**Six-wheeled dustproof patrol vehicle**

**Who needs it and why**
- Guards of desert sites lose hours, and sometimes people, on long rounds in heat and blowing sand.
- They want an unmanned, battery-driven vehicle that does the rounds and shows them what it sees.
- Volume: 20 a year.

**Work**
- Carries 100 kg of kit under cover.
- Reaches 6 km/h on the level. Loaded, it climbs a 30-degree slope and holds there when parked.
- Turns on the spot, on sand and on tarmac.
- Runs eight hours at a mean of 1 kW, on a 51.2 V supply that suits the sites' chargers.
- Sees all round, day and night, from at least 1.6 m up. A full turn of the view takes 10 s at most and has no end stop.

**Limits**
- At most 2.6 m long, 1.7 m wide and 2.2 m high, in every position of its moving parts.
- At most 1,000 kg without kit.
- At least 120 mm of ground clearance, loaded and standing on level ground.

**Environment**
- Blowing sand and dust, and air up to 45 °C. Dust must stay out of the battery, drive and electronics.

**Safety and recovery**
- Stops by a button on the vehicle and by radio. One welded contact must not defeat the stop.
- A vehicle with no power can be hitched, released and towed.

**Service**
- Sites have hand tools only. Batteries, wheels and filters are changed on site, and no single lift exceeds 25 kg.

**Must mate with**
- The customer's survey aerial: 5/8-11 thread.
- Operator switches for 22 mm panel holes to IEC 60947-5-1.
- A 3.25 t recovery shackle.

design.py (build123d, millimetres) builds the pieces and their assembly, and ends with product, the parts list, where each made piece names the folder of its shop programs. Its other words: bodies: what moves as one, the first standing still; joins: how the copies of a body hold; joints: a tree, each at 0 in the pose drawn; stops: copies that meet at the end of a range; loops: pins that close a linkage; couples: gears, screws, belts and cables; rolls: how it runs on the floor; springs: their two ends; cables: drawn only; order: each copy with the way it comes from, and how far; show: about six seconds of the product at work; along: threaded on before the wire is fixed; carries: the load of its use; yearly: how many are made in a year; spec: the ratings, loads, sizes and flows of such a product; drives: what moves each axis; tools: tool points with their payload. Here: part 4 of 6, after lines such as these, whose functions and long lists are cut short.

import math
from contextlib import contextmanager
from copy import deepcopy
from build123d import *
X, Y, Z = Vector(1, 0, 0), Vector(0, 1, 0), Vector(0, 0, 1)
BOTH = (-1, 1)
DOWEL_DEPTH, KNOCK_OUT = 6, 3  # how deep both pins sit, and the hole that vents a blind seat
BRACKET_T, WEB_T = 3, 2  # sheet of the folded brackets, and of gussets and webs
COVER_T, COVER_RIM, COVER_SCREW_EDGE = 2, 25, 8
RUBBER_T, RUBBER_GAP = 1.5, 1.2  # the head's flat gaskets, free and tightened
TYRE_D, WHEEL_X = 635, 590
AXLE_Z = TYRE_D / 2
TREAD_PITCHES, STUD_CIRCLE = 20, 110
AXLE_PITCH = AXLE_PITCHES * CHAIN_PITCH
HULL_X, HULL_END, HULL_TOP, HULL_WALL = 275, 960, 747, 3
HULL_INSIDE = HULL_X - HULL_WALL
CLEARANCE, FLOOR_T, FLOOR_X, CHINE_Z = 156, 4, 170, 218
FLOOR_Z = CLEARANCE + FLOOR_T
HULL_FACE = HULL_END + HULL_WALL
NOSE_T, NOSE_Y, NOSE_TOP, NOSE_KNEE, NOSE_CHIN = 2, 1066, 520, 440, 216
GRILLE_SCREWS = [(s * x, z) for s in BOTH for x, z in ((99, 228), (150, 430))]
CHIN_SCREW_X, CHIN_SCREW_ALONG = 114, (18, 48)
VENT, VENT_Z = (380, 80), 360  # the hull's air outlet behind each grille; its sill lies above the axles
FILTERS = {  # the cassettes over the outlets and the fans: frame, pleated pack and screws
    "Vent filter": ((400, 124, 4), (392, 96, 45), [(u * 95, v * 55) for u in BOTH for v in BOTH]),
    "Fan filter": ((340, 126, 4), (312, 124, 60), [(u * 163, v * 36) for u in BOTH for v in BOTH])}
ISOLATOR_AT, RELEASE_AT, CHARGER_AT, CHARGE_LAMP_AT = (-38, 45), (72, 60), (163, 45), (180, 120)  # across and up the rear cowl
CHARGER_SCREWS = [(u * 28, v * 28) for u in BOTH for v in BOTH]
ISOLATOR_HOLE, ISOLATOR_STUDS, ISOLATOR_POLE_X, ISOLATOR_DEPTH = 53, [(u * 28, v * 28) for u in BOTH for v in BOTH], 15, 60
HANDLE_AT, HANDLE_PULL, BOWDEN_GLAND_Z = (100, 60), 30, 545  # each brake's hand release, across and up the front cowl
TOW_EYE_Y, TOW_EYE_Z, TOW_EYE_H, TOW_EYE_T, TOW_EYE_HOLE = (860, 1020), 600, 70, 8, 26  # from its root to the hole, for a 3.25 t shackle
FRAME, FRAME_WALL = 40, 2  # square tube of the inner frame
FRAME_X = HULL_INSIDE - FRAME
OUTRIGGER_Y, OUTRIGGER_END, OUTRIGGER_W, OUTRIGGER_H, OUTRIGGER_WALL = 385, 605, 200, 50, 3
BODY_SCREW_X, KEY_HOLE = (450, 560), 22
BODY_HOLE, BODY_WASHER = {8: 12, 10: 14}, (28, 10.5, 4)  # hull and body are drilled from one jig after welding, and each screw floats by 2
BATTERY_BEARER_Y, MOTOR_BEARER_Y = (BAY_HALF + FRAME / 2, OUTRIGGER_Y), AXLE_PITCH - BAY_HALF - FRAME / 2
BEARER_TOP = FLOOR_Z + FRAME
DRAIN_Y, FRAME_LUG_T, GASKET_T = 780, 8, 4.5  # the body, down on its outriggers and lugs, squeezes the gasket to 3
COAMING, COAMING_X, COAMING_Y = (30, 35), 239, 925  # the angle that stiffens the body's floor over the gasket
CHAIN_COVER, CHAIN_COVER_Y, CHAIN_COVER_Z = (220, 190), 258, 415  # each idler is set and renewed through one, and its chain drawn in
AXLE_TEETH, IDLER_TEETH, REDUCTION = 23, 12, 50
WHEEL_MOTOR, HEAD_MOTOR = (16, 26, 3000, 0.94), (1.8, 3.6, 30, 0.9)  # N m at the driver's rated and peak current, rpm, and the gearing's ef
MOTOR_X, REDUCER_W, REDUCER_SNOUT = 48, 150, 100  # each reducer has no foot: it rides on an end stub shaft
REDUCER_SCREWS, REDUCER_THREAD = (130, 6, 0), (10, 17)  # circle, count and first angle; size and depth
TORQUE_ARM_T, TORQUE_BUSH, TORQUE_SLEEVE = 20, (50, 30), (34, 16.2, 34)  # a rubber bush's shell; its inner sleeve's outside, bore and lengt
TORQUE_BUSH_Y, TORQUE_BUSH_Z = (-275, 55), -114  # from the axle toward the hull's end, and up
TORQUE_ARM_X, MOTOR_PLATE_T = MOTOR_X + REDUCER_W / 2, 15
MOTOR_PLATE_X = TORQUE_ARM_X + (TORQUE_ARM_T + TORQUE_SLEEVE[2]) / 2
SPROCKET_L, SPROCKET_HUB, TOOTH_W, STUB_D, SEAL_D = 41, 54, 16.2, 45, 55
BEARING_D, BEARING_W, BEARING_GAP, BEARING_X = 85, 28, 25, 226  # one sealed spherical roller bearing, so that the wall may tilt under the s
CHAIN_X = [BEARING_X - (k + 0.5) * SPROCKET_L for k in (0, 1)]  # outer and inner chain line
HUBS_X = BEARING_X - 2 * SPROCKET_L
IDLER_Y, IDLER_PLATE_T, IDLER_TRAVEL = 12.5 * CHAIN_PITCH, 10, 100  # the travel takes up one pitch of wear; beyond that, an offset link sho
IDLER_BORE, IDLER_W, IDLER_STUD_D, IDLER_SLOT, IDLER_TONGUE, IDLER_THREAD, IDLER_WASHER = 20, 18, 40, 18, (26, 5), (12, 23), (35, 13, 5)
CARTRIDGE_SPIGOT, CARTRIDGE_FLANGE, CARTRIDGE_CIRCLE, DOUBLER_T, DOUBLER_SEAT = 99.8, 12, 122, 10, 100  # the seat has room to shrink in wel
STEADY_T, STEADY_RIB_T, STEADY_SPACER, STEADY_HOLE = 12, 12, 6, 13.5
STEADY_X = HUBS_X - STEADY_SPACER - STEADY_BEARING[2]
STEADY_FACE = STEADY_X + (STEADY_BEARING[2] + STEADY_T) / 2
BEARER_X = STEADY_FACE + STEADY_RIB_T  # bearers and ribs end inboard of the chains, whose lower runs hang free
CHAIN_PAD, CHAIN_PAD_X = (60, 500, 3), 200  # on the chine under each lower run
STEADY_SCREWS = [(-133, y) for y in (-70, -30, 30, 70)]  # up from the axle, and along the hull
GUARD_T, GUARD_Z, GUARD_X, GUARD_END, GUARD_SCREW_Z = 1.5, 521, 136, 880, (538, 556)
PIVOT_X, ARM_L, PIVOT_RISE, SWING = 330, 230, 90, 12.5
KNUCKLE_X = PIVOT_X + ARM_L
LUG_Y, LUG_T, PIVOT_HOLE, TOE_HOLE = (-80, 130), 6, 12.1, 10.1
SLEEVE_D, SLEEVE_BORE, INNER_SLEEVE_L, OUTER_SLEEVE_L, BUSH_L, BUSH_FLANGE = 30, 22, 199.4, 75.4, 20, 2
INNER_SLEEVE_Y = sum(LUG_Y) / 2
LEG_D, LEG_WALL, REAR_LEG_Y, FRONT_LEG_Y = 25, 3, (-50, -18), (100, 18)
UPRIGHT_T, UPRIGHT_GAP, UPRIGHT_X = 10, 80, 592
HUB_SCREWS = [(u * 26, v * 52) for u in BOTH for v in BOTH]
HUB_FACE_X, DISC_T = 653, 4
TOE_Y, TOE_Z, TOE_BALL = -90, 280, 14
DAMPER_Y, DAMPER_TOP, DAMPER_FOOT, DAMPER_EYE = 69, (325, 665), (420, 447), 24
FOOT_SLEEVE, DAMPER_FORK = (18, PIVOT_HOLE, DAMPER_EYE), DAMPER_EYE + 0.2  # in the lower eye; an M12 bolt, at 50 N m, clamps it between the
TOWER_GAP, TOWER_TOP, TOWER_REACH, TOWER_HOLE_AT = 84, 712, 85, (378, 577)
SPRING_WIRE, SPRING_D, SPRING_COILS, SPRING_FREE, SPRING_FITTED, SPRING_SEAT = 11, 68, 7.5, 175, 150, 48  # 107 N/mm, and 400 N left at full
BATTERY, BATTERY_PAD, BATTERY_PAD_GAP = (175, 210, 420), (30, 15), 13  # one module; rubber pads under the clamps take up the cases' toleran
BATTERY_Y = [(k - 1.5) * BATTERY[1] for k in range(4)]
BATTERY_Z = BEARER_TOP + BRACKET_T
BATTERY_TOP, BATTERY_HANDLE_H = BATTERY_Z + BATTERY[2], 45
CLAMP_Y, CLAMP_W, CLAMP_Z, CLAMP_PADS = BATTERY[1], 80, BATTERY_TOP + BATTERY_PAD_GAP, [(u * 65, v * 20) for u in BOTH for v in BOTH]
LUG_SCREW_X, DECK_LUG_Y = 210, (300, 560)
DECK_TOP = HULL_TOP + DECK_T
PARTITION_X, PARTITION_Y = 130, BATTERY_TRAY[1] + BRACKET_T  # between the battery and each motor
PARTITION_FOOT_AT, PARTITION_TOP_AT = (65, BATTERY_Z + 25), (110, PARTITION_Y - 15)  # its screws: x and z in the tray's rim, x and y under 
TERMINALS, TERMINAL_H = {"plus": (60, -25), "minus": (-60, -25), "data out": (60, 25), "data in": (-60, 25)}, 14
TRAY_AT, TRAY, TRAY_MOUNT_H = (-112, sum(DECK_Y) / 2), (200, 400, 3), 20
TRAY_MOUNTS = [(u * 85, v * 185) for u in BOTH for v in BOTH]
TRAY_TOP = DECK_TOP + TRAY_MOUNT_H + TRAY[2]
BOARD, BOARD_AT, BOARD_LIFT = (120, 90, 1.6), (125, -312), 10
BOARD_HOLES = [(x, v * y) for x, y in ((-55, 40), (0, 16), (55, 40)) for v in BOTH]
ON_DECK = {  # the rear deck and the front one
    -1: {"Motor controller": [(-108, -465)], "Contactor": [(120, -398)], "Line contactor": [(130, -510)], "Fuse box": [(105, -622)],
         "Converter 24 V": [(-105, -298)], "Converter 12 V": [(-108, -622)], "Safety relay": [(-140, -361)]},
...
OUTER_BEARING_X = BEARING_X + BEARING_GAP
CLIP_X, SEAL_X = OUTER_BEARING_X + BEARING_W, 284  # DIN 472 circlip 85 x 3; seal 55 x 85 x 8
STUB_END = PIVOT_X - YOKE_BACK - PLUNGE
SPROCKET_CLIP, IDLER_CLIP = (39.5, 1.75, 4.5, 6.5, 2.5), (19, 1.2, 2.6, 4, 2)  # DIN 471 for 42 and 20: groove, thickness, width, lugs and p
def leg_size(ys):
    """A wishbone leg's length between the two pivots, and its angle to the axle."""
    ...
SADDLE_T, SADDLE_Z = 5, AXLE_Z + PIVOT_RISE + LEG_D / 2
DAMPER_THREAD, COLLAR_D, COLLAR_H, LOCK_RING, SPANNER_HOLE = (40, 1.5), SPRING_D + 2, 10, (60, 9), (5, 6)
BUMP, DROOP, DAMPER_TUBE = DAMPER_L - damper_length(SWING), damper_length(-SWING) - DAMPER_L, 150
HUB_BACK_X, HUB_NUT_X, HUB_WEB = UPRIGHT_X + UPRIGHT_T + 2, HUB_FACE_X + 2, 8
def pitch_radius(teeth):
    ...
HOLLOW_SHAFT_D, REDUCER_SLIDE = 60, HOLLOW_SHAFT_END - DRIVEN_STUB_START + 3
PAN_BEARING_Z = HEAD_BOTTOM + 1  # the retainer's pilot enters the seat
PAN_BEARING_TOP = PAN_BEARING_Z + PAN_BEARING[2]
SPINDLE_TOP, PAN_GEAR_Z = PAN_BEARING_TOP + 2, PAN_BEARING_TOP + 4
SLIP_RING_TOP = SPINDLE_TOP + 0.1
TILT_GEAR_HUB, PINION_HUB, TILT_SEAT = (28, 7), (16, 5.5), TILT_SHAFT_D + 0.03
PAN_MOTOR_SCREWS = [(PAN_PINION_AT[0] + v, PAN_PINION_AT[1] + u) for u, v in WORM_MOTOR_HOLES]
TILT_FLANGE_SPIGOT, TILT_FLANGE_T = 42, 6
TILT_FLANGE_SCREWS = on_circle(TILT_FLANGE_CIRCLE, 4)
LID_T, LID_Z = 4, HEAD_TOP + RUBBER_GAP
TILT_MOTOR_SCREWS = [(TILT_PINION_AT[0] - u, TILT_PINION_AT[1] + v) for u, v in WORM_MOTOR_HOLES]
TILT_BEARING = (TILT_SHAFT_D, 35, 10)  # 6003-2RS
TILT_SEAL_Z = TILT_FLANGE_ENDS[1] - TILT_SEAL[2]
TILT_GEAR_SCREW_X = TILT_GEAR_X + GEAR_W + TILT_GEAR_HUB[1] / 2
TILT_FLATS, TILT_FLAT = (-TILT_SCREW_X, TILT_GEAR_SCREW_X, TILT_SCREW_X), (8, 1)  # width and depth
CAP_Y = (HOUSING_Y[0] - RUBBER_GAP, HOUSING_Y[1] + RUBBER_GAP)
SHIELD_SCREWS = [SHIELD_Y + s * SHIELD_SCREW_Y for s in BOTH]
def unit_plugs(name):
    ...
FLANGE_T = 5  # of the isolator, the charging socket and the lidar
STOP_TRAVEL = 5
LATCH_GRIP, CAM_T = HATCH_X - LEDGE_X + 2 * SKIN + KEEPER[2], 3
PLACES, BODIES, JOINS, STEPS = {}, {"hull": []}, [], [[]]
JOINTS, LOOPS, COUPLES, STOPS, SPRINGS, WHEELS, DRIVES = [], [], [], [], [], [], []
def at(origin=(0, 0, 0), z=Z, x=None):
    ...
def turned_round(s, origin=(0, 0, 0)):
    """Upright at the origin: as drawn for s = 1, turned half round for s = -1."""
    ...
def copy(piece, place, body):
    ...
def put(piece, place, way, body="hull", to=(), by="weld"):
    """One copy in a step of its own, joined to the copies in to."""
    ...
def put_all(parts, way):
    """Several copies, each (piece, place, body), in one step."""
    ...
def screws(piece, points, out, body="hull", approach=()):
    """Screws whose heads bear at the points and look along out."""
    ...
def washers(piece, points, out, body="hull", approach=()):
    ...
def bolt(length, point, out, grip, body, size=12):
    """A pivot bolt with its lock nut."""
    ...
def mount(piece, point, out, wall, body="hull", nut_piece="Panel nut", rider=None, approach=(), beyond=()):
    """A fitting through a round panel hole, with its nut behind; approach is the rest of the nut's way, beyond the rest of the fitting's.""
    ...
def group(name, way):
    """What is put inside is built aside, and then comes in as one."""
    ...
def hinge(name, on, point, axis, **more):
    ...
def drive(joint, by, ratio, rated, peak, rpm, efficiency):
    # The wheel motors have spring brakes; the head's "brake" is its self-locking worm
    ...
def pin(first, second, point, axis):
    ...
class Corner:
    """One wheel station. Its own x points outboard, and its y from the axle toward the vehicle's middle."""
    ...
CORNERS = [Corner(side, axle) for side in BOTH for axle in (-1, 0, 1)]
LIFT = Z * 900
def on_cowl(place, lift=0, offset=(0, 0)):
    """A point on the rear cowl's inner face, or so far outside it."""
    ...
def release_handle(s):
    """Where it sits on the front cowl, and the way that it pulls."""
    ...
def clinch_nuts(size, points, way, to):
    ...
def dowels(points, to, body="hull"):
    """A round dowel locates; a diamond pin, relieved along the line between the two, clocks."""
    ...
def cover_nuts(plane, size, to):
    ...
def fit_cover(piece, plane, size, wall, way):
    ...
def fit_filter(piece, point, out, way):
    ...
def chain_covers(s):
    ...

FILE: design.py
def weld_hull():
    floor = put("Hull floor", at(Z * FLOOR_Z), LIFT)
    bearer = lambda y, shift=0: put("Floor bearer", at((shift - BEARER_X, y, FLOOR_Z + FRAME / 2), Z, X), LIFT, to=floor)
    on_end_plate, middle_bay, cowls = {}, [], {}
    for s in BOTH:
        under_battery, end_bay = [bearer(s * y) for y in BATTERY_BEARER_Y], bearer(s * MOTOR_BEARER_Y, s * (MOTOR_PLATE_X - BEARER_X))
        middle_bay.append(under_battery[0])
        for x, y in BATTERY_SCREWS[s > 0::2]:
            put("Frame lug", at((x, y, BEARER_TOP), Z, Y * s), LIFT, to=under_battery[1])
        on_end_plate[s] = [put("Motor plate", turned_round(s, Corner(s, s).point(MOTOR_PLATE_X)), LIFT, to=[floor, end_bay]),
                           put("Steady rib", Corner(-s, s).on_axle(STEADY_FACE), LIFT, to=[floor, end_bay])]
    for s in BOTH:
        put("Steady rib", Corner(s, 0).on_axle(STEADY_FACE), LIFT, to=[floor, *middle_bay])
    walls, rails = [], []
    for s in BOTH:
        out, inward = X * s, X * (-100 * s)
        with group(f"{'left' if s < 0 else 'right'} wall", out * 300):
            wall = put("Hull wall", turned_round(s, (s * HULL_INSIDE, 0, AXLE_Z)), LIFT)
            for plane in chain_covers(s):
                cover_nuts(plane, CHAIN_COVER, wall)
            rail = put("Frame rail", at((s * (FRAME_X + FRAME / 2), -HULL_END, HULL_TOP - FRAME / 2), Z, Y), inward, to=wall)
            frame_post = lambda y: put("Frame post", at((s * (FRAME_X + FRAME / 2), y, POST_BOTTOM), -out, Z), inward, to=[wall, rail])
            for v in BOTH:
                post = frame_post(v * OUTRIGGER_Y)
                put("Idler plate", at((s * (FRAME_X + IDLER_PLATE_T * (v != s)), v * IDLER_Y, IDLER_Z), X * v, Y * v), inward, to=post)
                put("Guard nut plate", at((s * FRAME_X, v * OUTRIGGER_Y, sum(GUARD_SCREW_Z) / 2), -out, Z), inward, to=post)
                hanger = put("Frame hanger", at((s * (FRAME_X + FRAME / 2), v * CLAMP_Y, HULL_TOP - FRAME), -out, -Z), inward, to=[wall, rail])
                put("Frame lug", turned_round(s, (s * LUG_SCREW_X, v * CLAMP_Y, CLAMP_Z)), inward, to=hanger)
                for y in DECK_LUG_Y:
                    put("Frame lug", turned_round(s, (s * LUG_SCREW_X, v * y, HULL_TOP)), inward, to=rail)
                outrigger = put("Outrigger", turned_round(s, (s * HULL_X, v * OUTRIGGER_Y, BODY_Z - OUTRIGGER_H / 2)), out * 50, to=wall)
                put("Outrigger gusset", turned_round(s, (s * HULL_X, v * OUTRIGGER_Y, BODY_Z - OUTRIGGER_H)), Vector(s * 100, 0, -100), to=[wall, outrigger])
            for lug in put_all([("Body lug", turned_round(s, (x, y, BODY_Z)), "hull") for x, y in BODY_LUGS if x * s > 0], out * 50):
                JOINS.append([lug, wall, "weld"])
            put("Tow eye", at((s * HULL_X, TOW_EYE_Y[1], TOW_EYE_Z), out, Y), out * 50, to=wall)
            for c in CORNERS:
                if c.side == s:
                    doubler = put("Doubler", at(c.point(HULL_INSIDE - DOUBLER_T), out, c.along), inward, to=wall)
                    cheeks = [put("Shock cheek", c.upright(HULL_X, DAMPER_Y + v * (TOWER_GAP + BRACKET_T) / 2, TOWER_TOP), out * 100, to=wall) for v in BOTH]
                    put("Shock cap", c.upright(HULL_X, DAMPER_Y, TOWER_TOP), Z * 100, to=[wall, *cheeks])
                    for y in LUG_Y:
                        put("Suspension lug", c.upright(HULL_X, y), out * 100, to=wall)
                        JOINS.append([frame_post(c.point(0, y).Y), doubler, "weld"])
        JOINS.append([wall, floor, "weld"])
        walls.append(wall)
        rails.append(rail)
    for s in BOTH:
        tube = put("Frame cross tube", at((-FRAME_X, s * (HULL_END - FRAME / 2), HULL_TOP - FRAME / 2), Z, X), Z * 100, to=rails)
        end, out, place = "Rear" if s < 0 else "Front", Y * s, turned_round(-s, Y * (s * NOSE_Y))
        with group(f"{end.lower()} plate", out * 100):
            plate = put(f"{end} plate", turned_round(-s, out * HULL_END), out)
            clinch_nuts(4, [(u, s * HULL_END, VENT_Z + v) for u, v in FILTERS["Vent filter"][2]], -out, plate)
        JOINS.extend([plate, other, "weld"] for other in (floor, tube, *on_end_plate[s], *walls))
        with group(f"{end.lower()} nose", out * 150):
            face = put("Nose face", place, out)
            clinch_nuts(5, [(place * Pos(x, 0, z)).position for x, z in GRILLE_SCREWS], -out, face)
            for x in BOTH:
                seat = place * Pos(x * CHIN_SCREW_X, 0, NOSE_CHIN)
                with group(f"chin lug {2 + s + (x > 0)}", out * -150):
                    lug = put("Chin lug", seat, out, to=face)
                    backs = [(seat * Pos(CHIN_SLOPE.normalized() * d - CHIN_OUT * BRACKET_T)).position for d in CHIN_SCREW_ALONG]
                    clinch_nuts(5, backs, seat.position - (seat * Pos(CHIN_OUT)).position, lug)
            if s < 0:
                put("Cowl floor", place, out * -150, to=[face, plate])
            top = put("Nose top", place * Pos(0, 0, NOSE_TOP), Z * 100, to=face)
        JOINS.extend([[face, plate, "weld"], [top, plate, "weld"]])
        with group(f"{end.lower()} cowl", out * 150):
            cowls[s] = put(f"{end} cowl", place, out, to=[top, plate])
            if s < 0:
                clinch_nuts(4, [on_cowl(CHARGER_AT, 0, p) for p in CHARGER_SCREWS], -COWL.z_dir, cowls[s])
                studs = put_all([("Clinch stud", at(on_cowl(ISOLATOR_AT, NOSE_T, p), -COWL.z_dir), "hull") for p in ISOLATOR_STUDS], COWL.z_dir * 30)
                JOINS.extend([stud, cowls[s], "press"] for stud in studs)
    for s in BOTH:  # the nuts come up through the open chin
        release, (seat, out) = f"{'left' if s < 0 else 'right'} brake release", release_handle(s)
        mount("Gland", Vector(s * HANDLE_AT[0], HULL_END, BOWDEN_GLAND_Z), -Y, HULL_WALL, approach=[Z * -500], beyond=[Y * -50, LIFT])
        unit = mount("Release guide", seat, out, NOSE_T, rider=("Release handle", release), approach=[Z * -500])
        JOINTS.append({"name": release, "type": "slide", "on": "hull", "moves": release, "at": seat, "axis": out, "range": [0, HANDLE_PULL], "holds_by": unit})
        STOPS.extend({"joint": release, "at": end, "between": unit} for end in (0, HANDLE_PULL))
    for s in BOTH:
        out, place = Y * s, turned_round(-s, Y * (s * NOSE_Y))
        world = lambda p: (place * Pos(p)).position
        chin_out = world(CHIN_OUT) - world(Vector())
        fit_filter("Vent filter", Vector(0, s * HULL_FACE, VENT_Z), out, Z * -270)
        put("Nose chin", place * Pos(0, 0, NOSE_CHIN), chin_out * 100)
        screws("Button screw M5x8", [world(p + Z * NOSE_CHIN + CHIN_OUT * NOSE_T) for p in CHIN_SCREWS], chin_out)
        put("Grille", place * Pos(0, -NOSE_T, 0), out * 50)
        screws("Button screw M5x8", [world(Vector(x, -2 * NOSE_T, z)) for x, z in GRILLE_SCREWS], out)
        put("Drain plug", at((0, s * DRAIN_Y, CLEARANCE), -Z), Z * -30)
    for s in BOTH:
        chine = Vector(s * (HULL_INSIDE - FLOOR_X), 0, CHINE_Z - FLOOR_Z)
        for v in BOTH:
            seat = Vector(s * FLOOR_X, v * AXLE_PITCH / 2, FLOOR_Z) + chine * ((CHAIN_PAD_X - FLOOR_X) / abs(chine.X))
            put("Chain pad", at(seat, chine.cross(Y * s), chine), [Z * 80, X * (-120 * s), LIFT], to=floor, by="glue")
    out = COWL.z_dir
    put("Isolator", at(on_cowl(ISOLATOR_AT), out, X), [out * -220, LIFT])
    put_all([("Lock nut M5", at(on_cowl(ISOLATOR_AT, -FLANGE_T, p), -out), "hull") for p in ISOLATOR_STUDS], [out * -220, LIFT])
    mount("Brake release switch", on_cowl(RELEASE_AT, NOSE_T), out, NOSE_T, approach=[out * -160, LIFT])
    put("Lamp plate", at(on_cowl(CHARGE_LAMP_AT, NOSE_T), out, X), out * 30, to=cowls[-1], by="glue")
    mount("Charge lamp", on_cowl(CHARGE_LAMP_AT, NOSE_T + SKIN), out, NOSE_T + SKIN, approach=[out * -160, X * -40, LIFT])
    put("Charging socket", at(on_cowl(CHARGER_AT, NOSE_T), out, X), out * 60)
    screws("Screw M4x10", [on_cowl(CHARGER_AT, NOSE_T + FLANGE_T, p) for p in CHARGER_SCREWS], out)
    return rails, walls


IDLER_Z = AXLE_Z + pitch_radius(AXLE_TEETH) + pitch_radius(IDLER_TEETH) + 0.5


def fit_stub_shaft(c):
    stub, inward = f"{c.name} stub", [c.out * -135, c.along * 120, LIFT]
    hinge(stub, "hull", c.point(HULL_X), X)
    bearing = lambda x, kind="Stub": put_all([(f"{kind} bearing outer ring", c.on_axle(x), "hull"), (f"{kind} bearing inner ring", c.on_axle(x), stub)],
                                             c.out * 90)
    with group(f"{c.name} cartridge", c.out * 200):
        cartridge = put("Cartridge", c.on_axle(HULL_X), c.out)
        bearing(OUTER_BEARING_X)
        put("Circlip", c.on_axle(CLIP_X), c.out * 30, to=cartridge, by="snap")
        put("Shaft seal", c.on_axle(SEAL_X), c.out * 30, to=cartridge, by="press")
        shaft = put("Driven stub shaft" if c.driven else "Stub shaft", c.on_axle(0), c.out * 200, stub)
        put("Spline seal", c.on_axle(STUB_END), c.out * 20, stub, shaft, "glue")
    screws("Screw M10x25", [c.point(HULL_X + CARTRIDGE_FLANGE, y, AXLE_Z + z) for y, z in on_circle(CARTRIDGE_CIRCLE, 4)], c.out)
    put("Inner bearing spacer", c.on_axle(BEARING_X), [c.out * -160, *inward[1:]], stub)
    if c.axle == -c.side:
        put("Sprocket spacer", c.on_axle(BEARING_X - SPROCKET_L), inward, stub)
    for line in (0, 1) if c.axle == 0 else (0,) if c.driven else (1,):
        c.sprockets[line] = put("Axle sprocket", at(c.point(CHAIN_X[line]), c.out, Z if c.axle else -Z), inward, stub)
    if c.driven:
        put("Sprocket circlip", c.on_axle(BEARING_X - SPROCKET_L - SPROCKET_CLIP[1]), c.out * -60, stub)
        return
    aside = [c.out * -52, Z * 100, c.along * 60, LIFT]
    put("Steady spacer", c.on_axle(HUBS_X - STEADY_SPACER), aside, stub)
    with group(f"{c.name} steady", aside):
        put("Steady plate", c.on_axle(STEADY_FACE - STEADY_T), c.out)
        bearing(STEADY_X, "Steady")
    screws("Screw M12x25", [c.point(STEADY_FACE - STEADY_T, y, AXLE_Z + z) for z, y in STEADY_SCREWS], -c.out, approach=[Z * 50, *aside])
    put("Steady spacer", c.on_axle(STEADY_X - STEADY_SPACER), aside, stub)
    put("Shaft nut", at(c.point(STEADY_X - STEADY_SPACER), -c.out, Z), c.out * -30, stub)


def motor_place(s):
    """The left motor lies in the tail, the right one in the nose."""
    return turned_round(s, (s * MOTOR_X, s * AXLE_PITCH, AXLE_Z))


def fit_drive(s):
    """One side's motor and chains. Motor and brake act on the end axle with no chain between.
    Stub shaft and drive unit rest on three points, the spherical bearing and the torque arm's two rubber bushes, and so follow the hull as it flexes."""
    side, out, place = "left" if s < 0 else "right", X * s, motor_place(s)
    corner = {c.axle * s: c for c in CORNERS if c.side == s}
    driven, rotor = f"{corner[1].name} stub", f"{side} rotor"
    hinge(rotor, "hull", place.position, Y)
    bushes = [corner[1].point(TORQUE_ARM_X + TORQUE_ARM_T / 2, -y, AXLE_Z + TORQUE_BUSH_Z) for y in TORQUE_BUSH_Y]
    with group(f"{side} drive unit", [out * -REDUCER_SLIDE, Z * 100, Y * (-30 * s), LIFT]):
        _, shaft, stator, spindle, *_ = put_all([("Reducer case", place, "hull"), ("Reducer shaft", corner[1].on_axle(MOTOR_X), driven),
                                                 ("Motor stator", place, "hull"), ("Motor rotor", place, rotor), ("Motor brake", place, "hull"),
                                                 ("Motor cowl", place, "hull"), ("Motor encoder", place, "hull")], out)
        arm = put("Torque arm", at(corner[1].point(TORQUE_ARM_X), out, Y * s), out * 80)
        screws("Screw M10x35", [corner[1].point(TORQUE_ARM_X + TORQUE_ARM_T, y, AXLE_Z + z) for y, z in on_circle(*REDUCER_SCREWS)], out)  # 10.9, at 50 N m
        for bush in bushes:
            put("Torque bush", at(bush, out), out * 50, to=arm, by="press")
    screws("Screw M16x50", [bush - out * (TORQUE_SLEEVE[2] / 2) for bush in bushes], -out, approach=[out * -143, LIFT])
    COUPLES.append({"follows": rotor, "drive": driven, "ratio": REDUCTION, "between": [spindle, shaft], "unit": True})
    for line, (first, second) in enumerate(((corner[1], corner[0]), (corner[0], corner[-1]))):
        end, idler = corner[1 - 2 * line], f"{side} idler {line + 1}"
        on_stud = lambda x: Vector(s * x, end.axle * IDLER_Y, IDLER_Z)
        centre = on_stud(CHAIN_X[line])
        hinge(idler, "hull", centre, X)
        with group(idler, [out * -6, Z * (CHAIN_COVER_Z - IDLER_Z), end.along * 85, out * 200]):
            put(("Short idler stud", "Long idler stud")[line], at(on_stud(FRAME_X), out, Z), out)
            _, wheel = put_all([("Idler bearing", at(centre, out), "hull"), ("Idler", at(centre, out, -Z), idler)], out * -30)
            put("Idler circlip", at(centre - out * (IDLER_W / 2), -out), out * -20)
        washers("Idler washer", [on_stud(FRAME_X + IDLER_PLATE_T)], out, approach=[out * 50])
        screws("Screw M12x30", [on_stud(FRAME_X + IDLER_PLATE_T + IDLER_WASHER[2])], out, approach=[out * 50])
        belt = put("Axle chain", at(end.point(CHAIN_X[line]), end.along.cross(Z), end.along), "wound")  # and closed by its connecting link
        COUPLES.append({"follows": f"{second.name} stub", "drive": f"{first.name} stub", "between": [second.sprockets[line], first.sprockets[line]],
                        "belt": belt})
        COUPLES.append({"follows": idler, "drive": f"{first.name} stub", "between": [wheel, first.sprockets[line]], "belt": belt, "crossed": True})
    drive(driven, [stator, spindle], REDUCTION, *WHEEL_MOTOR)


def fit_wishbone(c, height, body):
    z = AXLE_Z + height
    with group(body, c.out * 400):
        inner = put("Inner sleeve", at(c.point(PIVOT_X, INNER_SLEEVE_Y, z), Y), Z, body)
        legs = []
        for piece, ys in (("Short wishbone leg", REAR_LEG_Y), ("Long wishbone leg", FRONT_LEG_Y)):
            start, angle = c.point(PIVOT_X, ys[0], z), leg_size(ys)[1]
            way = (c.point(KNUCKLE_X, ys[1], z) - start).normalized()
            legs.append(put(piece, at(start, c.along * math.copysign(1, ys[0] - ys[1]) + way * sin(angle), way), c.out * 50, body, inner))
        outer = put("Outer sleeve", at(c.point(KNUCKLE_X, 0, z), Y), c.out * 50, body, legs)
        if height > 0:
            put("Wishbone rib", at(start, Z, way), Z * -50, body, legs[1])
            saddle = put("Damper saddle", at(c.point(DAMPER_FOOT[0], 0, SADDLE_Z + SADDLE_T / 2), c.along, c.out), Z * 50, body, legs)
            for s in BOTH:
                put("Damper lug", c.upright(DAMPER_FOOT[0], DAMPER_Y + s * (DAMPER_FORK + SADDLE_T) / 2, DAMPER_FOOT[1]), Z * 50, body, saddle)
        for tube, x, y, length in ((inner, PIVOT_X, INNER_SLEEVE_Y, INNER_SLEEVE_L), (outer, KNUCKLE_X, 0, OUTER_SLEEVE_L)):
            for s in BOTH:
                put("Pivot bush", at(c.point(x, y + s * length / 2, z), c.along * s), c.along * (s * 30), body, tube, "press")
        put("Inner pivot tube", at(c.point(PIVOT_X, INNER_SLEEVE_Y, z), Y), c.along * 220)
        put("Outer pivot tube", at(c.point(KNUCKLE_X, 0, z), Y), c.along * 100, f"{c.name} upright")
    bolt(240, c.point(PIVOT_X, LUG_Y[1] + LUG_T / 2, z), c.along, LUG_Y[1] - LUG_Y[0] + LUG_T, "hull")


def fit_suspension(c):
    stub, arm, upper, knuckle, wheel, shaft, cross_in, cross_out, toe, damper, stroke = (f"{c.name} {part}" for part in (
        "stub", "suspension", "upper arm", "upright", "wheel", "half-shaft", "inner cross", "outer cross", "toe link", "damper", "damper stroke"))
    rise = Y * -c.side  # a positive turn about it lifts the wheel
    balls = [c.point(x, TOE_Y, TOE_Z) for x in (PIVOT_X, KNUCKLE_X)]
    put_all([("Toe link", at(balls[0], Z, c.out), toe), ("Toe ball", at(balls[0], Y), "hull"), ("Toe ball", at(balls[1], Y), knuckle)], c.out * 500)
    screws("Screw M10x35", [balls[0] - c.along * (TOE_BALL / 2)], -c.along, approach=[Z * -200])
    put("Lock nut M10", at(balls[0] + c.along * (TOE_BALL / 2 + LUG_T), c.along), [c.along * 25, c.out * 500])
    fit_wishbone(c, -PIVOT_RISE, arm)
    fit_wishbone(c, PIVOT_RISE, upper)
    inner, outer = c.on_axle(PIVOT_X), c.on_axle(KNUCKLE_X)
    put_all([("Inner yoke", inner, stub), ("Joint cross", inner, cross_in), ("Half-shaft", inner, shaft), ("Joint cross", outer, cross_out),
             ("Outer yoke", outer, wheel)], c.out * 400)
    cheek_y, face = (UPRIGHT_GAP + UPRIGHT_T) / 2, c.on_axle(UPRIGHT_X + UPRIGHT_T)
    with group(knuckle, c.out * 200):
        web = put("Upright web", c.on_axle(UPRIGHT_X), c.out, knuckle)
        for s in BOTH:
            put("Upright cheek", c.upright(KNUCKLE_X, s * cheek_y), c.out * -50, knuckle, web)
        put_all([("Hub housing", face, knuckle), ("Hub", face, wheel)], c.out * 50)
        screws("Screw M10x20", [c.point(UPRIGHT_X, y, AXLE_Z + z) for y, z in HUB_SCREWS], -c.out, knuckle)
        put("Toe spacer", at(balls[1] + c.along * (TOE_BALL / 2), c.along), c.along * -100, knuckle)
    for s in BOTH:
        bolt(120, c.point(KNUCKLE_X, cheek_y + UPRIGHT_T / 2, AXLE_Z + s * PIVOT_RISE), c.along, UPRIGHT_GAP + 2 * UPRIGHT_T, knuckle)
    put("Hub nut", c.on_axle(HUB_NUT_X), c.out * 40, wheel)
    screws("Screw M10x60", [balls[1] - c.along * (TOE_BALL / 2)], -c.along, knuckle)
    top, foot = (c.point(x, DAMPER_Y, z) for x, z in (DAMPER_TOP, DAMPER_FOOT))
    axis = (top - foot).normalized()
    place = at(foot, axis, Y.cross(axis))
    with group(damper, c.out * 120 + Z * 30):
        tube, rod, *_ = put_all([("Damper tube", place, stroke), ("Damper rod", place, damper), ("Damper sleeve", at(top - Y * (DAMPER_EYE / 2), Y), "hull"),
                                 ("Damper foot sleeve", at(foot - Y * (DAMPER_EYE / 2), Y), upper)], Z)
        spring = put("Spring", place * Pos(0, 0, SPRING_SEAT), axis * -230, stroke)
        put("Spring collar", place * Pos(0, 0, SPRING_SEAT - COLLAR_H), axis * -80, stroke)
        put("Lock ring", place * Pos(0, 0, SPRING_SEAT - COLLAR_H - LOCK_RING[1]), axis * -80, stroke)
    for s in BOTH:
        put("Damper spacer", at(top + Y * (s * DAMPER_EYE / 2), Y * s), c.out * 120)
    bolt(120, top - c.along * (TOWER_GAP / 2 + BRACKET_T), -c.along, TOWER_GAP + 2 * BRACKET_T, "hull", 16)
    bolt(50, foot + c.along * (DAMPER_FORK / 2 + SADDLE_T), c.along, DAMPER_FORK + 2 * SADDLE_T, upper)
    _, tyre = put_all([("Rim", c.on_axle(WHEEL_X), wheel), ("Tyre", at(c.point(WHEEL_X), X, -Z), wheel)], c.out * 300)
    put_all([("Wheel nut", at(c.point(HUB_FACE_X + DISC_T, y, AXLE_Z + z), c.out), wheel) for y, z in on_circle(STUD_CIRCLE, 4)], c.out * 70)
    hinge(arm, "hull", c.point(PIVOT_X, 0, AXLE_Z - PIVOT_RISE), rise, range=[-SWING, SWING])
    hinge(knuckle, arm, c.point(KNUCKLE_X, 0, AXLE_Z - PIVOT_RISE), rise)
    hinge(upper, "hull", c.point(PIVOT_X, 0, AXLE_Z + PIVOT_RISE), rise)
    hinge(toe, "hull", balls[0], rise)
    hinge(damper, "hull", top, rise)
    JOINTS.append({"name": stroke, "type": "slide", "on": damper, "moves": stroke, "at": foot, "axis": axis, "range": [-DROOP, BUMP]})
    hinge(wheel, knuckle, c.point(WHEEL_X), X)
    hinge(cross_in, stub, c.point(PIVOT_X), Z)
    hinge(shaft, cross_in, c.point(PIVOT_X), Y)
    hinge(cross_out, shaft, c.point(KNUCKLE_X), Y)
    pin(upper, knuckle, c.point(KNUCKLE_X, 0, AXLE_Z + PIVOT_RISE), Y)
    pin(toe, knuckle, balls[1], Y)
    pin(stroke, upper, foot, Y)
    pin(cross_out, wheel, c.point(KNUCKLE_X), Z)
    STOPS.extend({"joint": arm, "at": s * SWING, "between": [tube, rod]} for s in BOTH)
    SPRINGS.append({"copy": spring, "from": [stroke, foot + axis * SPRING_SEAT], "to": [damper, foot + axis * (SPRING_SEAT + SPRING_FITTED)]})
    WHEELS.append([wheel, tyre])


PLUGS = {}


def fit_units(layout, origin, length, s=1):
    for name, places in layout.items():
        for x, y in places:
            seat = turned_round(s, origin + Vector(x, y))
            PLUGS[put(name, seat, Z * 100)] = [(seat * Pos(plug)).position for plug in unit_plugs(name)]
            screws(f"Screw M5x{length}", [seat.position + Vector(u, v, 3) for u, v in unit_screws(name)], Z)


def through_roof(y):
    """The way from a place between the decks out through the middle cover."""
    return [Y * (SERVICE_COVER_Y[1] - y), Z * 1400]


def fit_battery():
    """Charged in place. Each module of 22.5 kg comes out through the roof; body and decks stay on."""
    for k in (0, 3, 1, 2):
        y = BATTERY_Y[k]
        place = turned_round((-1) ** k, (0, y, BATTERY_Z))
        put("Battery", place, [Z * (BATTERY[2] + BATTERY_HANDLE_H + 5)] * (abs(y) < CLAMP_Y) + through_roof(y))
        PLUGS[f"module {k + 1}"] = {name: (place * Pos(*p, BATTERY[2] + TERMINAL_H)).position for name, p in TERMINALS.items()}
    for s in BOTH:
        seat = Vector(0, s * CLAMP_Y, CLAMP_Z)
        way = [Z * 55, *through_roof(seat.Y)]
        with group(f"{'rear' if s < 0 else 'front'} battery clamp", way):
            clamp = put("Battery clamp", at(seat, Z, Y), Z)
            for p in CLAMP_PADS:
                put("Battery pad", at(seat + Vector(p), -Z), Z * -20, to=clamp, by="glue")
        screws("Screw M8x12", [seat + Vector(u * LUG_SCREW_X, 0, BRACKET_T) for u in BOTH], Z, approach=way)


def fit_electrics():
    put("Battery tray", turned_round(1, Z * BATTERY_Z), LIFT)
    screws("Screw M8x12", [(x, y, BATTERY_Z) for x, y in BATTERY_SCREWS], Z)
    for s, piece in zip(BOTH, ("Equipment deck", "Computer deck")):
        feet = [Vector(u * PARTITION_FOOT_AT[0], s * PARTITION_Y, PARTITION_FOOT_AT[1]) for u in BOTH]
        with group(f"{'rear' if s < 0 else 'front'} partition", LIFT):
            clinch_nuts(5, [foot + Y * (s * WEB_T) for foot in feet], Y * s, put("Partition", turned_round(s), Z))
        screws("Button screw M5x8", [foot - Y * (s * BRACKET_T) for foot in feet], Y * -s, approach=[Y * (-100 * s), LIFT])
        put(piece, turned_round(1, Z * HULL_TOP), Z * 50)
        screws("Screw M8x16", [(u * LUG_SCREW_X, s * y, DECK_TOP) for u in BOTH for y in DECK_LUG_Y], Z)
        screws("Button screw M5x8", [(u * PARTITION_TOP_AT[0], s * PARTITION_TOP_AT[1], HULL_TOP - WEB_T) for u in BOTH], -Z,
               approach=through_roof(s * PARTITION_TOP_AT[1]))
        fit_units(ON_DECK[s], Z * DECK_TOP, 10, -s)
    board, tray = Vector(*BOARD_AT, DECK_TOP), Vector(*TRAY_AT, DECK_TOP)
    put_all([("Board standoff", at(board + Vector(p)), "hull") for p in BOARD_HOLES], Z * 20)
    put("Brake board", turned_round(1, board + Z * BOARD_LIFT), Z * 100)
    screws("Screw M3x6", [board + Vector(*p, BOARD_LIFT + BOARD[2]) for p in BOARD_HOLES], Z)
    put_all([("Rubber mount", at(tray + Vector(p)), "hull") for p in TRAY_MOUNTS], Z * 20)
    with group("computer tray", Z * 100):
        plate = put("Computer tray", turned_round(1, tray + Z * TRAY_MOUNT_H), Z)
        clinch_nuts(5, [tray + Vector(*p, TRAY_MOUNT_H) for p in screw_pattern(ON_TRAY)], -Z, plate)
    screws("Screw M6x10", [tray + Vector(*p, TRAY_TOP - DECK_TOP) for p in TRAY_MOUNTS], Z)
    fit_units(ON_TRAY, Vector(*TRAY_AT, TRAY_TOP), 8)


def nut_plates(piece, points, way, along, to):
    for name in put_all([(piece, at(p, way, along), "hull") for p in points], way * 20):
        JOINS.append([name, to, "weld"])


def mount_in_body(piece, point, out, **more):
    """Its nut comes up through the opening in the body's floor and over the coaming; later it is reached through a service cover."""
    behind = point - out * 47
    middle = Vector(0, min(max(behind.Y, -800), 800) if behind.Z < ROOF_Z else LIDAR_Y, behind.Z)
    over = Z * max(BODY_Z + COAMING[1] + 25 - behind.Z, 0)
    mount(piece, point, out, SKIN, approach=[way for way in (over, middle - behind, -LIFT) if way.length > 5], **more)


BODY_SCREWS = [(u * x, v * OUTRIGGER_Y) for x in BODY_SCREW_X for u in BOTH for v in BOTH]
ARCH_SCREWS = [(s * ARCH_SCREW_X, ARCH_Y + y) for s in BOTH for y in ARCH_SCREW_Y]


def tower_camera(s):
    """Where it sits on the tower's slope, and the way that it looks."""
    slope = Vector(s * TOWER_OUT.X, 0, TOWER_OUT.Z)
    return Vector(s * TOWER_CAMERA_X, *TOWER_CAMERA_AT) + slope * SKIN, slope

def build_body():
    floor = put("Body floor", turned_round(1, Z * BODY_Z), Z)
    nut_plates("Floor nut plate", [(u * sum(BODY_SCREW_X) / 2, v * OUTRIGGER_Y, BODY_Z + BODY_FLOOR_T) for u in BOTH for v in BOTH], Z, X, floor)
    deck = Z * (BODY_Z + BODY_FLOOR_T)
    sides = {s: put("Side coaming", turned_round(s, deck + X * (s * COAMING_X)), Z * 50, to=floor) for s in BOTH}
    for s in BOTH:
        put("End coaming", at(deck + Y * (s * COAMING_Y), Z, Y * s), Z * 50, to=[floor, *sides.values()])
        for lug in put_all([("Frame lug", turned_round(-s, deck + Vector(x, y, FRAME_LUG_T)), "hull") for x, y in BODY_LUGS if x * s > 0], Z * 50):
            JOINS.extend([lug, other, "weld"] for other in (floor, sides[s]))
    shoulders, lockers = [], []
    for s in BOTH:
        with group(f"{'left' if s < 0 else 'right'} shoulder", Z * 100):
            shoulders.append(put("Shoulder", turned_round(s), Z))
            nut_plates("Nut plate", [(s * (BODY_X - SKIN), y, RAIL_MID) for y in BRACKET_SCREW_Y], X * -s, Z, shoulders[-1])
            clinch_nuts(4, [(s * (BODY_X - SKIN), w * FAN_Y + u, FAN_Z + v) for w in BOTH for u, v in FILTERS["Fan filter"][2]], X * -s, shoulders[-1])
        JOINS.append([shoulders[-1], floor, "weld"])
    hoop = put("Bulkhead", turned_round(1, Y * ARCH_Y), Z * 300, to=[floor, *shoulders])
    with group("hood", Z * 300):
        hood = put("Hood", turned_round(1), Z)
        for plane in ROOF_COVERS:
            cover_nuts(plane, SERVICE_COVER, hood)
        for plane in SIDE_COVERS:
            cover_nuts(plane, SIDE_COVER, hood)
        nut_plates("Nut plate", [(u * ARCH_SCREW_X, ARCH_Y + v * ARCH_PAIR_Y, ROOF_Z - SKIN) for u in BOTH for v in BOTH], -Z, Y, hood)
    JOINS.extend([hood, other, "weld"] for other in (hoop, *shoulders))
    with group("hood front", Vector(0, 100, 100)):
        front = put("Hood front", turned_round(1), Z, to=[hood, *shoulders])
        cover_nuts(FRONT_COVER, SERVICE_COVER, front)
    front_wall = put("Front wall", turned_round(-1, Y * BODY_END), Y * 50, to=[front, *shoulders])
    with group("rear wall", Y * -50):
        wall = put("Rear wall", turned_round(1, Y * -BODY_END), Y)
        clinch_nuts(5, [(x, -BODY_FACE, z) for x, z in PANEL_SCREWS], -Y, wall)
        clinch_nuts(5, [(x, -BODY_END, z) for x, z in WALL_SCREWS], Y, wall)
    JOINS.extend([wall, other, "weld"] for other in (hood, *shoulders))
    tower = put("Tower", turned_round(1, Z * ROOF_Z), Z * 50, to=hood)
    for s, y in zip(BOTH, TOWER_Y):
        with group(f"{'rear' if s < 0 else 'front'} valance", Y * (s * 50)):
            valance = put("Valance", turned_round(-s, Y * (s * BODY_END)), Y, to=[floor, wall if s < 0 else front_wall, *shoulders])
            clinch_nuts(5, [(x, s * BODY_END, z) for x, z in VALANCE_SCREWS], Y * -s, valance)
            screws("Button screw M5x8", [(x, s * BODY_FACE, z) for x, z in VALANCE_SCREWS], Y * s)
        put("Tower end", turned_round(-s, (0, y, ROOF_Z)), Vector(0, s * 50, 50), to=[tower, hood])
    for s, shoulder in zip(BOTH, shoulders):
        with group(f"{'left' if s < 0 else 'right'} locker", Z * 300):
            lockers.append(put("Locker", turned_round(s, Y * LOCKER_Y), Z))
            clinch_nuts(4, [(s * (LEDGE_X - SKIN), LOCKER_Y + y, z) for y, z in HINGE_SCREWS], X * -s, lockers[-1])
            keeper = Vector(s * (LEDGE_X - SKIN), LOCKER_Y, HATCH_OPENING_Z[1] + 1 + KEEPER[1] / 2)
            put("Latch keeper", at(keeper, X * -s, Y), X * (-200 * s), to=lockers[-1])
        JOINS.extend([[lockers[-1], hood, "weld"], [lockers[-1], shoulder, "weld"]])
    for s, locker in zip(BOTH, lockers):
        side, out = "left" if s < 0 else "right", X * s
        hatch, latch, place = f"{side} hatch", f"{side} latch", turned_round(s, (s * HINGE_X, LOCKER_Y, HINGE_Z))
        put("Hatch seal", turned_round(s, (s * LEDGE_X, LOCKER_Y, 0)), out * 30, to=locker, by="glue")
        knob = Vector(s * (HATCH_X + SKIN), LOCKER_Y, LATCH_Z)
        with group(hatch, [Z * -8, out * 21, Z * 62, out * 70]):
            door = put("Hatch", place, out, hatch)
            _, leaf = put_all([("Hinge fixed leaf", place, "hull"), ("Hinge moving leaf", place, hatch)], out * -30)
            JOINS.append([leaf, door, "weld"])  # spot welds
            pan = put("Hatch stiffener", place, out * -30, hatch, door)
            stays = [put("Hatch stay", place * Pos(0, v * STAY_Y, 0), out * -30, hatch, pan) for v in BOTH]
            mount("Latch housing", knob, out, 2 * SKIN, body=hatch, rider=("Latch spindle", latch))
            cam = put("Latch cam", at(knob, out, Z.cross(out)), out * -30, latch)
            put("Latch screw", at(knob - out * (LATCH_GRIP + CAM_T), -out), out * -20, latch)
        screws("Button screw M4x6", [(s * (LEDGE_X + 1), LOCKER_Y + y, z) for y, z in HINGE_SCREWS], out)
        hinge(hatch, "hull", place.position, Y * s, range=[0, HATCH_SWING], after={latch: 90}, holds_by="hand")
        STOPS.append({"joint": hatch, "at": HATCH_SWING, "between": [stays[0], locker]})
        hinge(latch, hatch, knob, out, holds_by=[cam, locker])
        for fan in (Vector(s * BODY_X, v * FAN_Y, FAN_Z) for v in BOTH):
            put("Fan", at(fan - out * SKIN, -out, Y), [out * -30, Y * -fan.Y, out * -420, Z * -300])
            screws("Button screw M4x10", [fan + Vector(0, u, v) for u, v in FAN_HOLES], out)
            fit_filter("Fan filter", fan, out, Z * 150)
        mount_in_body("Gland", Vector(s * BODY_X, s * SIDE_GLAND_Y, SIDE_CAMERA_Z), out)
        mount_in_body("Gland", Vector(0, s * BODY_FACE, END_GLAND_Z), Y * s)
        mount_in_body("Rod aerial", Vector(s * ROD_AERIAL_AT[0], ROD_AERIAL_AT[1], ROOF_Z), Z)
        mount_in_body("Small camera", *tower_camera(s))
    pad, seat = put("Lidar pad", turned_round(1, (0, LIDAR_Y, TOWER_Z)), Z * 20, to=tower), Vector(0, LIDAR_Y, TOWER_Z + LIDAR_PAD[2])
    dowels([seat + Vector(*p, -DOWEL_DEPTH) for p in LIDAR_DOWELS], pad)
    put("Lidar", turned_round(1, seat), Z * 40)
    screws("Screw M5x10", [seat + Vector(*p, FLANGE_T) for p in LIDAR_SCREWS], Z)
    screws("Button screw M5x8", [(x, -BODY_FACE, z) for x, z in WALL_SCREWS], -Y)
    mount_in_body("Gland", Vector(*POST_GLAND_AT, ROOF_Z), Z)
    mount_in_body("Large gland", Vector(*HEAD_GLAND_AT, ROOF_Z), Z, nut_piece="Large gland nut")
    mount_in_body("Post foot", Vector(0, POST_Y, ROOF_Z), Z)
    put("Aerial post", turned_round(1, (0, POST_Y, ROOF_Z + POST_FOOT_H)), Z * 40)
    put("Satellite aerial", turned_round(1, (0, POST_Y, ROOF_Z + POST_FOOT_H + POST_L)), Z * 40)
    put("Panel seal", at((0, -BODY_FACE, PANEL_OPENING_Z), -Y, X), Y * -20, to=wall, by="glue")
    with group("switch panel", Y * -80):
        put("Switch panel", turned_round(1, Y * (COVER_T - PANEL_FACE)), Y)
        face = lambda x, z=PANEL_ROW_Z: Vector(x, -PANEL_FACE, z)
        button = mount("Stop button", face(STOP_X), -Y, COVER_T, rider=("Stop button head", "stop button"))
        for piece, point in (("Battery gauge", face(0)), ("Key switch", face(KEY_SWITCH_X)), ("Service socket", face(*SERVICE_AT))):
            mount(piece, point, -Y, COVER_T)
    screws("Button screw M5x8", [face(x, z) for x, z in PANEL_SCREWS], -Y)
    JOINTS.append({"name": "stop button", "type": "slide", "on": "hull", "moves": "stop button", "at": face(STOP_X), "axis": Y, "range": [0, STOP_TRAVEL],
                   "holds_by": button})
    STOPS.extend({"joint": "stop button", "at": end, "between": button} for end in (0, STOP_TRAVEL))
    for plane in SIDE_COVERS:
        fit_cover("Side cover", plane, SIDE_COVER, hood, plane.z_dir * 300)
    return [*[(plane, hood) for plane in ROOF_COVERS], (FRONT_COVER, front)]


def weld_rails():
    rails = {}
    for s in BOTH:
        with group(f"{'left' if s < 0 else 'right'} rails", X * (s * 200)):
            brackets = [copy("Rail bracket", at((s * BRACKET_X, y, RAIL_MID), Z * (s * way), X * s), "hull") for y, way in BRACKETS]
            STEPS[-1].append({"put": brackets})
            for v, bracket in zip(BOTH, brackets[::2]):
                clinch_nuts(5, [(s * (RAIL_X + RAIL_D / 2 - BRACKET_T), v * SIDE_PANEL_SCREW_Y, RAIL_MID + z) for z in SIDE_PANEL_SCREW_Z], X * -s, bracket)
            rails[s] = [put("Side rail", at((s * RAIL_X, 0, z), Z, Y), Vector(s * 60, 0, z - RAIL_MID), to=brackets) for z in RAIL_Z]
            seat = Vector(s * (RAIL_X + RAIL_D / 2), 0, SIDE_PANEL_MIDDLE_Z)
            clinch_nuts(5, [seat - X * (s * BRACKET_T)], X * -s, put("Panel tab", Location(facing(seat, X * s)), X * (s * 30) - Z * 20, to=rails[s][1]))
    for s in BOTH:
        up = Vector(0, s * sin(BUMPER_DROP), cos(BUMPER_DROP))
        bumper = lambda k, way, to: put("Bumper", at((0, s * RAIL_END, RAIL_Z[k]), up, X * s), way, to=[rails[-1][k], rails[1][k], *to])
        lower = bumper(0, Y * (s * 100), [])
        cheeks = [put("Skirt cheek", turned_round(s, (x * (SKIRT_X - 2), s * BUMPER_Y, SKIRT_Z[0])), Z * 100, to=lower) for x in BOTH]
        upper = bumper(1, Vector(0, s * 60, 100), cheeks)
        put("Skirt", at((0, s * SKIRT_Y, SKIRT_Z[0]), Y * s, X * -s), Y * (s * 50), to=[lower, upper])
        put("Skirt tab", turned_round(s, (0, s * BUMPER_Y, SKIRT_Z[0] - (RAIL_D + SKIRT_TAB[1]) / 2)), Z * -30, to=lower)
    for s in BOTH:
        for piece, (x, z) in zip(("Sonar", "Small camera", "Sonar"), SKIRT_HOLES):
            mount(piece, Vector(x, s * (SKIRT_Y + SKIN), SKIRT_Z[0] + z), Y * s, SKIN)


HEAD = at((0, ARCH_Y, HEAD_Z), Z, X.rotate(Axis.Z, PAN_POSE))
HX, HY = X.rotate(Axis.Z, PAN_POSE), Y.rotate(Axis.Z, PAN_POSE)


def in_head(x, y, z):
    return HEAD.position + HX * x + HY * y + Z * z


def meshing(line, tooth):
    """The angle of a pinion's tooth, given the line from the gear to the pinion and the angle of a gear's tooth."""
    step = 360 / GEAR_TEETH
    return line + 180 - ((tooth - line + step) % step - step / 2) * GEAR_TEETH / GEAR_PINION_TEETH


def fit_worm_motor(name, point, out, along, tooth, screw_points):
    motor, shaft = put_all([("Worm motor", at(point, out, along), "head"), ("Worm motor shaft", at(point, out, tooth), name)], out * -40)
    pinion = put("Pinion", at(point + out * 14.8, -out, tooth), out * 30, name)
    screws("Set screw M3x4", [point + out * (14.8 - GEAR_W - PINION_HUB[1] / 2) + tooth * 7], tooth, name)
    screws("Button screw M4x8", screw_points, out, "head")
    hinge(name, "head", point, out)
    return motor, shaft, pinion


PAN_SENSOR = Vector(*PAN_SENSOR_AT, PAN_GEAR_Z + GEAR_W + SENSOR_GAP)  # the sensors' faces
TILT_SENSOR = Vector(TILT_GEAR_X - SENSOR_GAP, TILT_SENSOR_AT[0], TILT_Z + TILT_SENSOR_AT[1])


def fit_home_sensor(face, back, nut_from):
    put("Home sensor", at(in_head(*face), back), back * 30, "head")
    put("Sensor nut", at(in_head(*face) + back * nut_from, back), back * 30, "head")


def build_camera(s, front, module, windows):
    side, body = HX * s, "tilt"
    centre = lambda x, y, z: in_head(s * HOUSING_X + x, y, TILT_Z + z)
    level = lambda y=0: at(centre(0, y, 0), Z, HX)
    with group(front, side * 60):
        put("Camera housing", at(centre(0, 0, 0), Z * s, side), Z, body)
        with group(module, HY * 240):
            back = put("Camera back", at(centre(0, CAP_Y[1], 0), HY, -HX), Z, body)
            put("Cap gasket", at(centre(0, CAP_Y[1], 0), -HY, HX), HY * -20, body, back, "glue")
            put("Camera sled", level(), HY * -30, body)
            screws("Button screw M4x10", [centre(x, CAP_Y[1] - SLED_T, z) for x, z in SLED_SCREWS], -HY, body)
            put(module, level(), Z * 100, body)
            screws("Button screw M4x10", [centre(0, y, SLED_Z) for y in MODULE_SCREWS], -Z, body)
        screws("Screw M4x14", [centre(x, CAP_Y[1] + CAP_T, z) for x, z in CAP_SCREWS], HY, body)
        with group(f"{front} with gasket", HY * -30):
            plate = put(front, at(centre(0, CAP_Y[0], 0), -HY, HX), Z, body)
            put("Cap gasket", at(centre(0, CAP_Y[0], 0), HY, -HX), HY * 20, body, plate, "glue")
            if s < 0:
                put("Window bezel", at(centre(0, CAP_Y[0] - CAP_T, 0), -HY, HX), HY * -20, body)
                screws("Screw M4x8", [centre(x, CAP_Y[0] - CAP_T - BEZEL[2], z) for x, z in BEZEL_SCREWS], -HY, body)
        screws("Screw M4x14", [centre(x, CAP_Y[0] - CAP_T, z) for x, z in CAP_SCREWS], -HY, body)
        for name, height in windows:
            place = at(centre(0, CAP_Y[0] - CAP_T, height), -HY, HX)
            cell, _ = put_all([(f"{name} cell", place, body), (f"{name} glass", place, body)], HY * -30)
            JOINS.append([cell, plate, "glue"])
    screws("Set screw M5x8", [in_head(s * TILT_SCREW_X, 0, TILT_Z + TILT_SHAFT_D / 2 - TILT_FLAT[1] + 8)], Z, body)
    screws("Set screw M5x6", [in_head(s * TILT_SCREW_X, 0, TILT_Z - TILT_SHAFT_D / 2 - 6)], -Z, body)
    put("Sunshield" if s < 0 else "Thermal sunshield", level(SHIELD_Y), Z * 100, body)
    screws("Button screw M4x8", [centre(0, y, HOUSING[1] / 2 + SKIN) for y in SHIELD_SCREWS], Z, body)


def build_head():
    base, ratio = turned_round(1, HEAD.position), GEAR_TEETH / GEAR_PINION_TEETH
    floor = put("Head floor", HEAD, Z, "head")
    dowels([in_head(x, y, HEAD_FLOOR - DOWEL_DEPTH) for x, y in MOTOR_BRACKET_DOWELS], floor, "head")
    bearing, under = at(in_head(0, 0, PAN_BEARING_Z)), HEAD_BOTTOM - RETAINER_T
    put_all([("Pan bearing outer ring", bearing, "head"), ("Pan bearing inner ring", bearing, "hull")], Z * -30)
    retainer = put("Bearing retainer", HEAD * Pos(0, 0, under), Z * -30, "head")
    put("Pan seal", HEAD * Pos(0, 0, under), Z * -30, "head", retainer, "press")
    screws("Button screw M4x12", [in_head(x, y, under) for x, y in on_circle(RETAINER_CIRCLE, 4, 0)], -Z, "head")
    put("Pan base", base, Z * -40)
    put("Conduit fitting", at(HEAD.position + Vector(0, -CONDUIT_FLAT, BASE_CABLE_Z), -Y), Y * -40)
    put_all([("Slip ring stator", base, "hull"), ("Slip ring rotor", base, "head")], Z * 60)
    put("O-ring", base * Pos(0, 0, SLIP_RING_TOP + SLIP_O_RING_GAP / 2), Z * 40)
    pan_gear = put("Pan gear", base * Pos(0, 0, PAN_BEARING_TOP), Z * 40)
    screws("Button screw M4x16", [HEAD.position + Vector(x, y, PAN_GEAR_Z + GEAR_W) for x, y in on_circle(PAN_GEAR_CIRCLE, 4)], Z)
    with group("head motors", Z * 100):
        bracket = put("Motor bracket", HEAD, Z, "head")
        fit_home_sensor(PAN_SENSOR, Z, HEAD_FLOOR + MOTOR_BRACKET_T - PAN_SENSOR.Z)
        tooth = HX.rotate(Axis.Z, meshing(math.degrees(math.atan2(*PAN_PINION_AT[::-1])), -PAN_POSE))
        pan = fit_worm_motor("pan motor", in_head(*PAN_PINION_AT, HEAD_FLOOR + MOTOR_BRACKET_T), -Z, HY, tooth,
                             [in_head(x, y, HEAD_FLOOR) for x, y in PAN_MOTOR_SCREWS])
        angle = meshing(math.degrees(math.atan2(TILT_PINION_AT[1] - TILT_Z, TILT_PINION_AT[0])), 90)
        tilt = fit_worm_motor("tilt motor", in_head(TILT_MOTOR_X, *TILT_PINION_AT), HX, -HY, HY * cos(angle) + Z * sin(angle),
                              [in_head(TILT_MOTOR_X + MOTOR_BRACKET_T, y, z) for y, z in TILT_MOTOR_SCREWS])
        fit_home_sensor(TILT_SENSOR, -HX, TILT_SENSOR.X - TILT_MOTOR_X)
    screws("Screw M5x12", [in_head(x, y, HEAD_FLOOR + MOTOR_BRACKET_T) for x, y in MOTOR_BRACKET_SCREWS], Z, "head")
    put("Head shell", HEAD, Z * 160, "head")
    for s, y in HEAD_SIDE_SCREWS:
        screws("Screw M4x14", [in_head(s * HEAD_W / 2, y, HEAD_SIDE_SCREW_Z)], HX * s, "head")
    on_axis = lambda x, s=1: at(in_head(x, 0, TILT_Z), HX * s, Z)
    with group("tilt gear", [HY * 8 + Z * 6, Z * 100]):
        tilt_gear = put("Tilt gear", on_axis(TILT_GEAR_X), HX, "tilt")
        stop_pin = put("Stop pin", at(in_head(TILT_GEAR_X + GEAR_W, 0, TILT_Z + STOP_PIN_R), -HX), HX * -20, "tilt", tilt_gear, "press")
    put("Tilt shaft", on_axis(0), HX * -200, "tilt")
    screws("Set screw M4x6", [in_head(TILT_GEAR_SCREW_X, 0, TILT_Z + TILT_SHAFT_D / 2 - TILT_FLAT[1] + 6)], Z, "tilt")
    for s in BOTH:
        face, seal = HEAD_W / 2 + TILT_FLANGE_T, HEAD_W / 2 + TILT_SEAL_Z
        flange = put("Tilt flange", on_axis(s * HEAD_W / 2, s), HX * (s * 50), "head")
        screws("Button screw M4x12", [in_head(s * face, y, TILT_Z + z) for y, z in TILT_FLANGE_SCREWS], HX * s, "head")
        place = on_axis(s * (seal - TILT_BEARING[2]), s)
        put_all([("Tilt bearing outer ring", place, "head"), ("Tilt bearing inner ring", place, "tilt")], HX * (s * 50))
        put("Tilt seal", on_axis(s * seal, s), HX * (s * 40), "head", flange, "press")
        put("Tilt spacer", on_axis(s * seal, s), HX * (s * 40), "tilt")
    build_camera(-1, "Day camera front", "Zoom camera", [("Day window", 0)])
    build_camera(1, "Thermal camera front", "Thermal camera", zip(("Thermal window", "Lamp window"), (z for z, _ in THERMAL_WINDOWS)))
    with group("head lid", Z * 60):
        lid = put("Head lid", HEAD * Pos(0, 0, LID_Z), Z, "head")
        put("Lid gasket", HEAD * Pos(0, 0, LID_Z - RUBBER_T), Z * -20, "head", lid, "glue")
        put("Head driver", HEAD * Pos(0, 0, LID_Z), Z * -30, "head")
        washers("Sealing washer", [in_head(x, y, LID_Z + LID_T) for x, y in DRIVER_SCREWS], Z, "head")
        screws("Button screw M3x10", [in_head(x, y, LID_Z + LID_T + SEALING_WASHER[2]) for x, y in DRIVER_SCREWS], Z, "head")
    screws("Button screw M3x10", [in_head(x, y, LID_Z + LID_T) for x, y in LID_SCREWS], Z, "head")
    JOINTS.insert(0, {"name": "pan", "type": "hinge", "on": "hull", "moves": "head", "at": HEAD.position, "axis": Z})
    hinge("tilt", "head", in_head(0, 0, TILT_Z), HX, range=[-TILT_STOP, TILT_STOP])
    STOPS.extend({"joint": "tilt", "at": s * TILT_STOP, "between": [stop_pin, bracket]} for s in BOTH)
    for joint, (motor, shaft, pinion), gear in (("pan", pan, pan_gear), ("tilt", tilt, tilt_gear)):
        COUPLES.append({"follows": f"{joint} motor", "drive": joint, "ratio": -ratio, "between": [pinion, gear]})
        drive(joint, [motor, shaft], ratio, *HEAD_MOTOR)


def build_arch():
    web = put("Arch web", turned_round(1, (0, ARCH_Y, ARCH_FOOT_Z)), Z)
    tubes = [put("Arch tube", turned_round(1, (0, ARCH_Y + s * ARCH_DEPTH / 2, ARCH_FOOT_Z)), Y * (s * 50), to=web) for s in BOTH]
    put("Arch plate", turned_round(1, (0, ARCH_Y, HEAD_Z - ARCH_PLATE_T)), Z * 30, to=tubes)
    for s in BOTH:
        put("Arch foot", turned_round(s, (0, ARCH_Y, ROOF_Z)), X * (s * 50), to=tubes)
    with group("camera head", Z * 100):
        build_head()
    screws("Screw M8x20", [(x, ARCH_Y + y, HEAD_Z - ARCH_PLATE_T) for x, y in on_circle(BASE_CIRCLE, 4)], -Z)


# The seams of the hull, the cowls and the body are welded tight over their whole length.
# Every screw without a lock nut goes in with medium thread locker, which also seals those that pass through the skin. The cartridges' flanges,
# the head's base, floor and retainer, the tilt flanges and the tilt shaft's seats in the housings are bedded on sealant, and each panel fitting comes
# with its sealing ring. None of these films and rings is drawn
top_rails, hull_walls = weld_hull()
for station in CORNERS:
    fit_stub_shaft(station)
for hand in BOTH:
    fit_drive(hand)
for hand in BOTH:
    put("Chain guard", turned_round(hand, (hand * GUARD_FOOT_X, 0, GUARD_Z)), [X * (-hand * 39), LIFT])
    screws("Screw M5x6", [(hand * (GUARD_FOOT_X - GUARD_T), v * OUTRIGGER_Y, z) for v in BOTH for z in GUARD_SCREW_Z], X * -hand,
           approach=[X * (-hand * 40), LIFT])
for hand, hull_wall in zip(BOTH, hull_walls):
    for seat in chain_covers(hand):
        fit_cover("Chain cover", seat, CHAIN_COVER, hull_wall, X * (hand * 500))
for station in CORNERS:
    fit_suspension(station)
fit_electrics()
put("Body gasket", turned_round(1, Z * HULL_TOP), Z * 200, to=top_rails, by="glue")
with group("body", Z * 300):
    service_openings = build_body()
for hand in BOTH:
    seats = [Vector(x, y, BODY_Z - OUTRIGGER_WALL) for x, y in BODY_SCREWS if x * hand > 0]
    put_all([("Wide washer M10", at(seat, -Z), "hull") for seat in seats], [Z * -10, X * (hand * 250)])  # through the tube's open end
    screws("Screw M10x20", [seat - Z * BODY_WASHER[2] for seat in seats], -Z, approach=[Z * -50])
    seats = [Vector(x, y, BODY_Z - FRAME_LUG_T) for x, y in BODY_LUGS if x * hand > 0]
    washers("Wide washer M8", seats, -Z, approach=[X * (hand * 500)])
    screws("Screw M8x25", [seat - Z * BRACKET_WASHER[2] for seat in seats], -Z, approach=[X * (hand * 500)])
with group("rails", Z * 1300):
    weld_rails()
